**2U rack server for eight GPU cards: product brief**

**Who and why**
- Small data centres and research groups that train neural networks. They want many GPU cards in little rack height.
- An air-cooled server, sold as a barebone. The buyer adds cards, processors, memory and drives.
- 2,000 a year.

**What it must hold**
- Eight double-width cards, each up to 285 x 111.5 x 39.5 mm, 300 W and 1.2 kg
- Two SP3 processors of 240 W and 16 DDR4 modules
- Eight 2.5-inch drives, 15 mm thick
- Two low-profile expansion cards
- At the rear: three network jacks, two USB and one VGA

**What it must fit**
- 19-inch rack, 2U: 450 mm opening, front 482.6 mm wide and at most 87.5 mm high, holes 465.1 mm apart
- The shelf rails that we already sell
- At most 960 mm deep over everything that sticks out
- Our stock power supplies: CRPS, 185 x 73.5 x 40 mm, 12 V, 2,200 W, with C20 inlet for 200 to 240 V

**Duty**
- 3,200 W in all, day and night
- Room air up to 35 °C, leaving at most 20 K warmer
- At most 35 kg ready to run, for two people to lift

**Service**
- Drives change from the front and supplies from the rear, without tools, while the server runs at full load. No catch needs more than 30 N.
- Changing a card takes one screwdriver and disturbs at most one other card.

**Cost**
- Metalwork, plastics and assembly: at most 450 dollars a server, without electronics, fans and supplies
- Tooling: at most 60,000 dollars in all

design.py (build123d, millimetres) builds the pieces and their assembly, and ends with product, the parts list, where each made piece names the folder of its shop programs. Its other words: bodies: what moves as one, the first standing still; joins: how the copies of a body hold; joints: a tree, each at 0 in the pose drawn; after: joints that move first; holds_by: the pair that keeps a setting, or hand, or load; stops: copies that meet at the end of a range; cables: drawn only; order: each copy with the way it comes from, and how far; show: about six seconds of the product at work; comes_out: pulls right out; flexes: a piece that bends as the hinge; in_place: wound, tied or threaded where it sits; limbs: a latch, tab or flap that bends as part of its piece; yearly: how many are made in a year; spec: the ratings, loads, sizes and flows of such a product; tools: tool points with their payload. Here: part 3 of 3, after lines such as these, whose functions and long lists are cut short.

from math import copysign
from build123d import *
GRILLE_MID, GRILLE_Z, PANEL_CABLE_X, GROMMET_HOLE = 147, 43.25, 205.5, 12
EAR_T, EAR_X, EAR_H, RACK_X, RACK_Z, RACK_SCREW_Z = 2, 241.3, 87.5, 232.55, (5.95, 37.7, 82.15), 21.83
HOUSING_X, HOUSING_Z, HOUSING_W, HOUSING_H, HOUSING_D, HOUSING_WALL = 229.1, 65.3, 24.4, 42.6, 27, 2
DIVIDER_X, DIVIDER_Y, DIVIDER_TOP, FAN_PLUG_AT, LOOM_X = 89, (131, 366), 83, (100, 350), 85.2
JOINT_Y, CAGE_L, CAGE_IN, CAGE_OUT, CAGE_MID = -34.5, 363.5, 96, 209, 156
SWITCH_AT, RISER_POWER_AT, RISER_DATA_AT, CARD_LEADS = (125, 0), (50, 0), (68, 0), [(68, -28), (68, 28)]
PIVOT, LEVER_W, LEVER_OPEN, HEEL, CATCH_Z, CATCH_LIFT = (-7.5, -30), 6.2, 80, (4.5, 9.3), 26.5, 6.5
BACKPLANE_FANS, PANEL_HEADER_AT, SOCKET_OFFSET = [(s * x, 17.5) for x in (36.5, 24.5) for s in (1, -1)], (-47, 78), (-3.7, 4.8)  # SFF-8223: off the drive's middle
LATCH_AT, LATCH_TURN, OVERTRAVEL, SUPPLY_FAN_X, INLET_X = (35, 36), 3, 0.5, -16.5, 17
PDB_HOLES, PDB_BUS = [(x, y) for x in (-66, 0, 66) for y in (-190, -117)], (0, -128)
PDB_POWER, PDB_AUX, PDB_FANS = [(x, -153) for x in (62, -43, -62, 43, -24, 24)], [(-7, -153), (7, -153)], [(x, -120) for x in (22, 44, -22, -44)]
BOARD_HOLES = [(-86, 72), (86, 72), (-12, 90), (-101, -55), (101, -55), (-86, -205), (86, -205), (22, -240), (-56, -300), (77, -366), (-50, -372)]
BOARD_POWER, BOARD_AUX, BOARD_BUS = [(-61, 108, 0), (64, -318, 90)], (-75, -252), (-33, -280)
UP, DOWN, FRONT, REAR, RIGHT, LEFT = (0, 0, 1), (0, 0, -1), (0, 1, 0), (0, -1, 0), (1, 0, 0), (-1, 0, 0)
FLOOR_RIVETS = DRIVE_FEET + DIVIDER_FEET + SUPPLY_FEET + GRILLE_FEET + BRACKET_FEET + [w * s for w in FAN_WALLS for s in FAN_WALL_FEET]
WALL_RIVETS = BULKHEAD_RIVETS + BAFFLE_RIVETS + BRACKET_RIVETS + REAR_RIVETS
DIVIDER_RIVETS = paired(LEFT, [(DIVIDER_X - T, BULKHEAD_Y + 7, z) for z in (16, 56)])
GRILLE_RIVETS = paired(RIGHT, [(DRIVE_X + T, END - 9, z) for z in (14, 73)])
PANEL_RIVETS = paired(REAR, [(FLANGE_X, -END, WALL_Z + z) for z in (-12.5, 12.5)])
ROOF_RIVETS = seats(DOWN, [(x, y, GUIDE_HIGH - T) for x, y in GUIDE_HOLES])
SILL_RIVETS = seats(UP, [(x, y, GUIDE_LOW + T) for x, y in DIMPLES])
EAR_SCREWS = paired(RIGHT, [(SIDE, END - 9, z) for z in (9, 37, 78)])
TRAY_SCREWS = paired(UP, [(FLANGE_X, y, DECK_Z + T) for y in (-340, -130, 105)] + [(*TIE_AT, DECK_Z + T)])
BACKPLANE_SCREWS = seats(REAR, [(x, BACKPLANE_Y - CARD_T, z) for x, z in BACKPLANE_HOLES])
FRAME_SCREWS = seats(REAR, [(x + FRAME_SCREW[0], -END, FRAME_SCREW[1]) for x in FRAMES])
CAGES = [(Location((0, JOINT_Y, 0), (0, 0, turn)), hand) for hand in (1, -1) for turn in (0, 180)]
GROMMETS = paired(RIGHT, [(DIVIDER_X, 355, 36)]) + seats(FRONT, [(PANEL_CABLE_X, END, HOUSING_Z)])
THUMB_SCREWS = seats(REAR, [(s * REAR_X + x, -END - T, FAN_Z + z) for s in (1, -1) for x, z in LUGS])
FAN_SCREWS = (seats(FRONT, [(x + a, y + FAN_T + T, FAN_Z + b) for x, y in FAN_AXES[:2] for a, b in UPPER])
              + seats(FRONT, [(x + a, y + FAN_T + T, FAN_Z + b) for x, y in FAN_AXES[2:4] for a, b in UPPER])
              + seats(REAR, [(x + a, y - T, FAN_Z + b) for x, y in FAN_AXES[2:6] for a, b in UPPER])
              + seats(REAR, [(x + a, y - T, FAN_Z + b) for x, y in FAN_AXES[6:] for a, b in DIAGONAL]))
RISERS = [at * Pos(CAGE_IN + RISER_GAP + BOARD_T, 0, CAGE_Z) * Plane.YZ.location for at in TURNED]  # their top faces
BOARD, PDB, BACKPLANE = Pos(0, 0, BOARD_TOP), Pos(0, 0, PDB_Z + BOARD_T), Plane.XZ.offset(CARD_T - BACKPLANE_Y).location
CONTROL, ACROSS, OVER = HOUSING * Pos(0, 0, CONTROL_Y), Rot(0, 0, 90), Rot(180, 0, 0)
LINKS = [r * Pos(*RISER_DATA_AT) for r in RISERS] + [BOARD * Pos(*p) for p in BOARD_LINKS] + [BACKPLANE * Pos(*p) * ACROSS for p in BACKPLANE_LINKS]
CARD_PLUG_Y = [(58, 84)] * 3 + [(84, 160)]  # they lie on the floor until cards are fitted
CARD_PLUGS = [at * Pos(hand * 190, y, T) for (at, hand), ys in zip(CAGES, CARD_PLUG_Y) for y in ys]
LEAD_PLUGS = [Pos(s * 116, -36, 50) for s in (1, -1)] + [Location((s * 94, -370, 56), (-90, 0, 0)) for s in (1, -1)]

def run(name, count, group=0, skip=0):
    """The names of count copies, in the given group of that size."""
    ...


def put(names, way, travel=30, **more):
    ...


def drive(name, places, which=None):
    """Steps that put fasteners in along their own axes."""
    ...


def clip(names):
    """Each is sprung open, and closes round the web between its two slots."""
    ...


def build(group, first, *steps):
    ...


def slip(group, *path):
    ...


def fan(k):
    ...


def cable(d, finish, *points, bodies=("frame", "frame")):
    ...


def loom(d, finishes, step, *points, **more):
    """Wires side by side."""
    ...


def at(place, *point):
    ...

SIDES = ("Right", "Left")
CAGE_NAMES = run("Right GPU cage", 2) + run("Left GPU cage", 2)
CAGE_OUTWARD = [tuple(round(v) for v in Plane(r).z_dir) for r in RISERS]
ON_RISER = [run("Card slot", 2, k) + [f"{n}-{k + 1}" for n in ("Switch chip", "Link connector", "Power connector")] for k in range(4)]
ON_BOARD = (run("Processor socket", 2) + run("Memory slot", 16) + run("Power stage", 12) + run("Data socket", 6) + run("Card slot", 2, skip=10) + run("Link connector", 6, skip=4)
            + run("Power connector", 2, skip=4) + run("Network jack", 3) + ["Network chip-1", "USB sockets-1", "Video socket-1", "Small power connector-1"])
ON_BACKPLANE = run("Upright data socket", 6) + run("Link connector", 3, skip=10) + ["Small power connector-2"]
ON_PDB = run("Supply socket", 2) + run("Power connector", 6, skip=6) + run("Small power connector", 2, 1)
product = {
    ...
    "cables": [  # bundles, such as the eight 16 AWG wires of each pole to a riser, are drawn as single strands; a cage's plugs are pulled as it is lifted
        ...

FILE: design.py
        *[c for k, (cage, hand) in enumerate(CAGES) for j, (lead, y) in enumerate(zip(CARD_LEADS[::hand], CARD_PLUG_Y[k])) for c in loom(
            3, ("yellow", "yellow", "black", "black"), (0, 3.2, 0), at(RISERS[k], *lead, 12), at(cage, hand * 128, lead[0] + 4 * j, 15 + 56 * j), at(cage, hand * 142, 0.8 * y, 14 + 50 * j),
            at(cage, hand * 170, y, 9 + 22 * j), at(CARD_PLUGS[2 * k + j], -7 * hand, 0, 5), bodies=(f"cage {k + 1}", "frame"))],
        *[cable(4, "black plastic", at(p, 0, 0, 12), (s * 119, JOINT_Y + (p.position.Y - JOINT_Y) * 0.6, 62), (s * 104, JOINT_Y + (p.position.Y - JOINT_Y) * 0.3, 64), at(q, 0, 0, 20), at(q, 0, 0, 12), bodies=(f"cage {k + 1}", "frame"))
          for k, (p, q) in enumerate(zip(LINKS, (LINKS[8], LINKS[7], LINKS[6], LINKS[9]))) for s in [1 if p.position.X > 0 else -1]],

        *[c for s in (1, -1) for path in (
            [(s * 131, 339, 78), (s * 124, 348, 85), (s * 112, 349, 84), (s * FAN_PLUG_AT[0], FAN_PLUG_AT[1], DIVIDER_TOP + 2.3)],
            [(s * FAN_PLUG_AT[0], FAN_PLUG_AT[1], DIVIDER_TOP - 9), (s * 98, 355, 42), at(GROMMETS[s < 0], 0, 0, 0), (s * 82, 346, 36), (s * 82, 262, 50), (s * 62, 246, 34), at(BACKPLANE, *BACKPLANE_FANS[s < 0], 7)],
            [(s * 75, 176, 78), (s * LOOM_X, 195, 82), (s * LOOM_X, 222, 62), (s * 32, 243, 28), at(BACKPLANE, *BACKPLANE_FANS[2 + (s < 0)], 7)])
          for c in loom(1.4, ("red", "black"), (0, 1.2, 1.2), *path)],
        *[cable(3, "black plastic", *path) for s in (1, -1) for middle, rear in [LEAD_PLUGS[s < 0::2]] for path in (  # sleeved leads of the middle and rear fans
            [(s * 129, -50, 74), (s * 116, -38, 73), at(middle, 0, 0, 16)],
            [at(middle, 0, 0, 0), (s * 116, -35, 32), (s * 80, -35, 14), (s * 22, -105, 22), at(PDB, s * PDB_FANS[0][0], PDB_FANS[0][1], 7)],
            [(s * 119, -436, 74), (s * 110, -420, 70), (s * 110, -400, 68), (s * 106, -397, 66), (s * 94, -395, 60), (s * 94, -384, 56), at(rear, 0, 0, 0)],
            [at(rear, 0, 0, 16), (s * 94, -346, 52), (s * 94, -325, 14), (s * 94, -180, 14), (s * 62, -135, 26), at(PDB, s * PDB_FANS[1][0], PDB_FANS[1][1], 7)])],
        cable(1.6, "red plastic", at(BOARD, *BOARD_BUS, 4), (-24, -275, 55), (-34, -265, 57), (-60, -282, 58), (-78, -276, 60), (-92.5, -274, 50), (-92.5, -268, 34), (-92.5, -190, 18), (-72, -135, 20), (-30, -135, 24), at(PDB, *PDB_BUS, 4)),
        cable(3, "black plastic", at(CONTROL, 3, 0, -2.9), *[(x, y, HOUSING_Z) for x, y in ((222, 406), (212, 405.5), (PANEL_CABLE_X, 402.5), (PANEL_CABLE_X, 396))], (195, 390, 60), (110, 392, 30), (82, 378, 30), (82, 262, 40), (-30, 245, 60), at(BACKPLANE, *PANEL_HEADER_AT, 4)),
    ],
    "order": [
        {"put": ["Tub-1"]},
        put(run("Floor standoff", 6), DOWN), put(run("Guide pin", 4), UP),
        put("Drive guide-1", UP, 90), *drive("Sill rivet", SILL_RIVETS),
        *[step for k, s in enumerate((1, -1)) for step in (
            build(f"front fan {k}", f"Fan holder-{k + 1}", put(fan(k), REAR, 45), *drive("Fan screw", FAN_SCREWS, (2 * k, 2 * k + 1)),
                  put(SIDES[k] + " bulkhead-1", REAR), put(run("Holder rivet", 4, k), REAR)),
            slip(f"front fan {k}", (-3 * s, 0, 0), (0, 0, 95)),
            put(SIDES[k] + " divider-1", UP, path=[(0, 0, 0.5), (0, 12, 0), (0, 0, 95)]), put(f"Fan plug-{k + 1}", UP),
            build(f"middle fan {k}", SIDES[k] + " fan bracket-1", put(fan(4 + k), FRONT, 45), *drive("Fan screw", FAN_SCREWS, (12 + 2 * k, 13 + 2 * k))),
            slip(f"middle fan {k}", (-3 * s, 0, 0), (0, 0, 95)),
            put(f"Baffle-{k + 1}", (-s, 0, 0), path=[(-5 * s, 0, 0), (0, 0, 95)]),
            put(f"Supply wall-{k + 1}", UP, 90), put(run("Edge guard", 2, k), (s, 0, 0), 8), put(SIDES[k] + " rear panel-1", REAR))],
        *drive("Divider rivet", DIVIDER_RIVETS), *drive("Wall rivet", WALL_RIVETS), *drive("Panel rivet", PANEL_RIVETS),
        build("backplane", "Backplane-1", put(run("Drive socket", 8), FRONT), put(ON_BACKPLANE, REAR), put(run("Data plug", 2, 2), REAR)),
        build("drive cage", "Drive cage-1", clip(run("Grounding finger", 4, skip=22)), put("Drive guide-2", DOWN, 90), *drive("Roof rivet", ROOF_RIVETS),
              put("@backplane", REAR), *drive("Backplane screw", BACKPLANE_SCREWS)),
        put("@drive cage", UP, 90), *drive("Grommet", GROMMETS[:2]),
        build("centre fans", "Fan wall-1", put(fan(2), REAR, 45), put(fan(3), REAR, 45), put("Fan wall-2", REAR), *drive("Fan screw", FAN_SCREWS, range(4, 12))),
        put("@centre fans", UP, 90),
        *[step for k in (0, 1) for step in (
            build(f"grille {k}", SIDES[k] + " grille-1", put(f"Front handle-{k + 1}", FRONT), put(run("Handle screw", 2, k), REAR)), put(f"@grille {k}", FRONT),
            build(f"ear {k}", SIDES[k] + " ear-1", put(f"Rack screw-{k + 1}", FRONT)), put(f"@ear {k}", FRONT))],
        *drive("Ear screw", EAR_SCREWS), *drive("Grille rivet", GRILLE_RIVETS), *drive("Floor rivet", FLOOR_RIVETS),
        put("Grommet-3", FRONT, 8), build("control board", "Control board-1", put(run("Button", 2), FRONT)),
        build("controls", "Control housing-1", put("@control board", REAR), put(run("Control screw", 2), REAR)),
        put("@controls", FRONT), put("Housing screw-1", UP), put("Boss screw-1", REAR, 12),
        build("power board", "Power board-1", put(ON_PDB, UP)), put("@power board", UP, 90), put(run("Power board screw", 6), UP),
        build("tray", "Board tray-1", put(run("Tray standoff", len(BOARD_HOLES)), DOWN), put("Tray handle-1", REAR), put(run("Handle screw", 2, 2), FRONT)),
        put("@tray", UP, 60), *drive("Tray screw", TRAY_SCREWS),
        *[build(f"socket {k}", f"Processor socket-{k}", put(f"Rail frame-{k}", UP), put(f"Force frame-{k}", UP), put(f"Socket cap-{k}", UP)) for k in (1, 2)],
        build("regulator sink", "Regulator base-1", put("Regulator fins-1", UP), put("Thermal pad-1", DOWN)),
        build("motherboard", "Motherboard-1", put([n for n in ON_BOARD[2:] if n != "Network jack-3"], UP), put("Network jack-3", UP), put(run("Memory latch", 32), UP),
              put("@socket 1", UP), put("@socket 2", UP), put(run("Socket backplate", 2), DOWN), put("@regulator sink", UP), put("Chip sink-5", UP), put(run("Push pin", 4, 2), UP)),
        slip("motherboard", (0, 8, 0), (0, 0, 60)), put(run("Board screw", len(BOARD_HOLES)), UP),
        put(run("Data plug", 2), FRONT, 12), put(run("Data plug", 2, 1), RIGHT, 12),
        *[step for k in (0, 1) for step in (
            build(f"low riser {k}", f"Low riser-{k + 1}", put(f"Card slot-{9 + k}", RIGHT)),
            build(f"rear slot {k}", SIDES[1 - k] + " riser bracket-1", put(run("Bracket standoff", 2, k), LEFT), put(f"@low riser {k}", DOWN, path=[(10, 0, 0), (0, 0, -40)]), put(run("Low riser screw", 2, k), RIGHT),
                  put(f"Slot frame-{k + 1}", REAR), put(run("Frame rivet", 2, k), UP), clip(run("Grounding finger", 3, k, 16)),
                  put(f"Slot cover-{k + 1}", RIGHT, 90), put(f"Cover screw-{k + 1}", RIGHT)),
            put(f"@rear slot {k}", UP, 45),
            build(f"rear fan {k}", f"Fan housing-{k + 1}", put(fan(6 + k), FRONT, 45), *drive("Fan screw", FAN_SCREWS, (16 + 2 * k, 17 + 2 * k))), put(f"@rear fan {k}", REAR))],
        *drive("Frame screw", FRAME_SCREWS), *drive("Thumb screw", THUMB_SCREWS), put(run("Card plug", 8) + run("Lead plug", 4), UP, 90),
        *[step for k, out in enumerate(CAGE_OUTWARD) for step in (
            build(f"riser {k}", f"GPU riser-{k + 1}", put(ON_RISER[k], out), put(f"Chip sink-{k + 1}", out), put(run("Push pin", 2, k), out)),
            build(f"GPU cage {k}", CAGE_NAMES[k], put(run("Riser standoff", 6, k), (-out[0], 0, 0)), put(f"Cage end-{k + 1}", DOWN), put(run("Cage rivet", 2, k), UP),
                  put(run("Window film", 3, k), UP), clip(run("Grounding finger", 4, k)), {"put": run("Strap", 2, k), "in_place": "threaded"},
                  put(f"@riser {k}", DOWN, path=[(2 * out[0], 0, 0), (0, 0, -90)]), put(run("Riser screw", 6, k), out)),
            put(f"@GPU cage {k}", UP, 95))],
        put(run("Cage screw", 4), UP),
        *[put([f"Supply {n}-{k}" for n in ("case", "contacts", "fan", "inlet", "handle", "spring", "latch")], REAR, 200) for k in (1, 2)],
        *[build(f"drive {k}", f"Carrier pan-{k}", put(f"Carrier bezel-{k}", RIGHT), put(f"Bezel rivet-{k}", LEFT), put(f"Carrier lever-{k}", RIGHT), put(f"Pivot rivet-{k}", RIGHT)) for k in range(1, 9)],
        put([f"@drive {k}" for k in range(1, 9)], FRONT, 135),  # they go in with their levers open, which are then shut
    ],
    "show": [
        {"move": {f"rotor {k}": 1440 for k in range(1, 9)}, "seconds": 1.5, "steady": True},
        {"move": {"catch 3": CATCH_LIFT, "latch 2": LATCH_TURN, "cage screw 2": 3240}, "seconds": 0.6},
        {"move": {"lever 3": LEVER_OPEN}, "seconds": 0.6},
        {"move": {"carrier 3": 110, "supply 2": 150, "cage 2": 90}, "seconds": 1.7},
        {"move": {"carrier 3": 0, "supply 2": 0, "cage 2": 0}, "seconds": 1.4},
        {"move": {"lever 3": 0}, "seconds": 0.4},
        {"move": {"catch 3": 0, "latch 2": 0, "cage screw 2": 0}, "seconds": 0.4},
    ],
    "spec": {
        "size": [2 * EAR_X, None, EAR_H], "volts": 230, "watts": 3200,
        "mates": [["Left ear-1", "rack 19 2U"], ["Supply case-1", "CRPS"], ["Supply inlet-1", "C20"], ["Network jack-1", "RJ45 jack"], ["Carrier pan-1", "drive 2.5 bay"], ["Fan frame-1", "fan 80"],
                  ["Slot cover-1", "PCIe bracket"]],
        "swap": {"pull": FRONT, "grip": "Front handle-1", "tools": False, "undo": run("Rack screw", 2)},  # it lies on shelf rails, and these two screws keep it there
        "air": {"in": FRONT, "watts": 3200, "rise": 20, "inlet": 35},  # with covers, duct, sinks, processors and cards fitted
    },
}
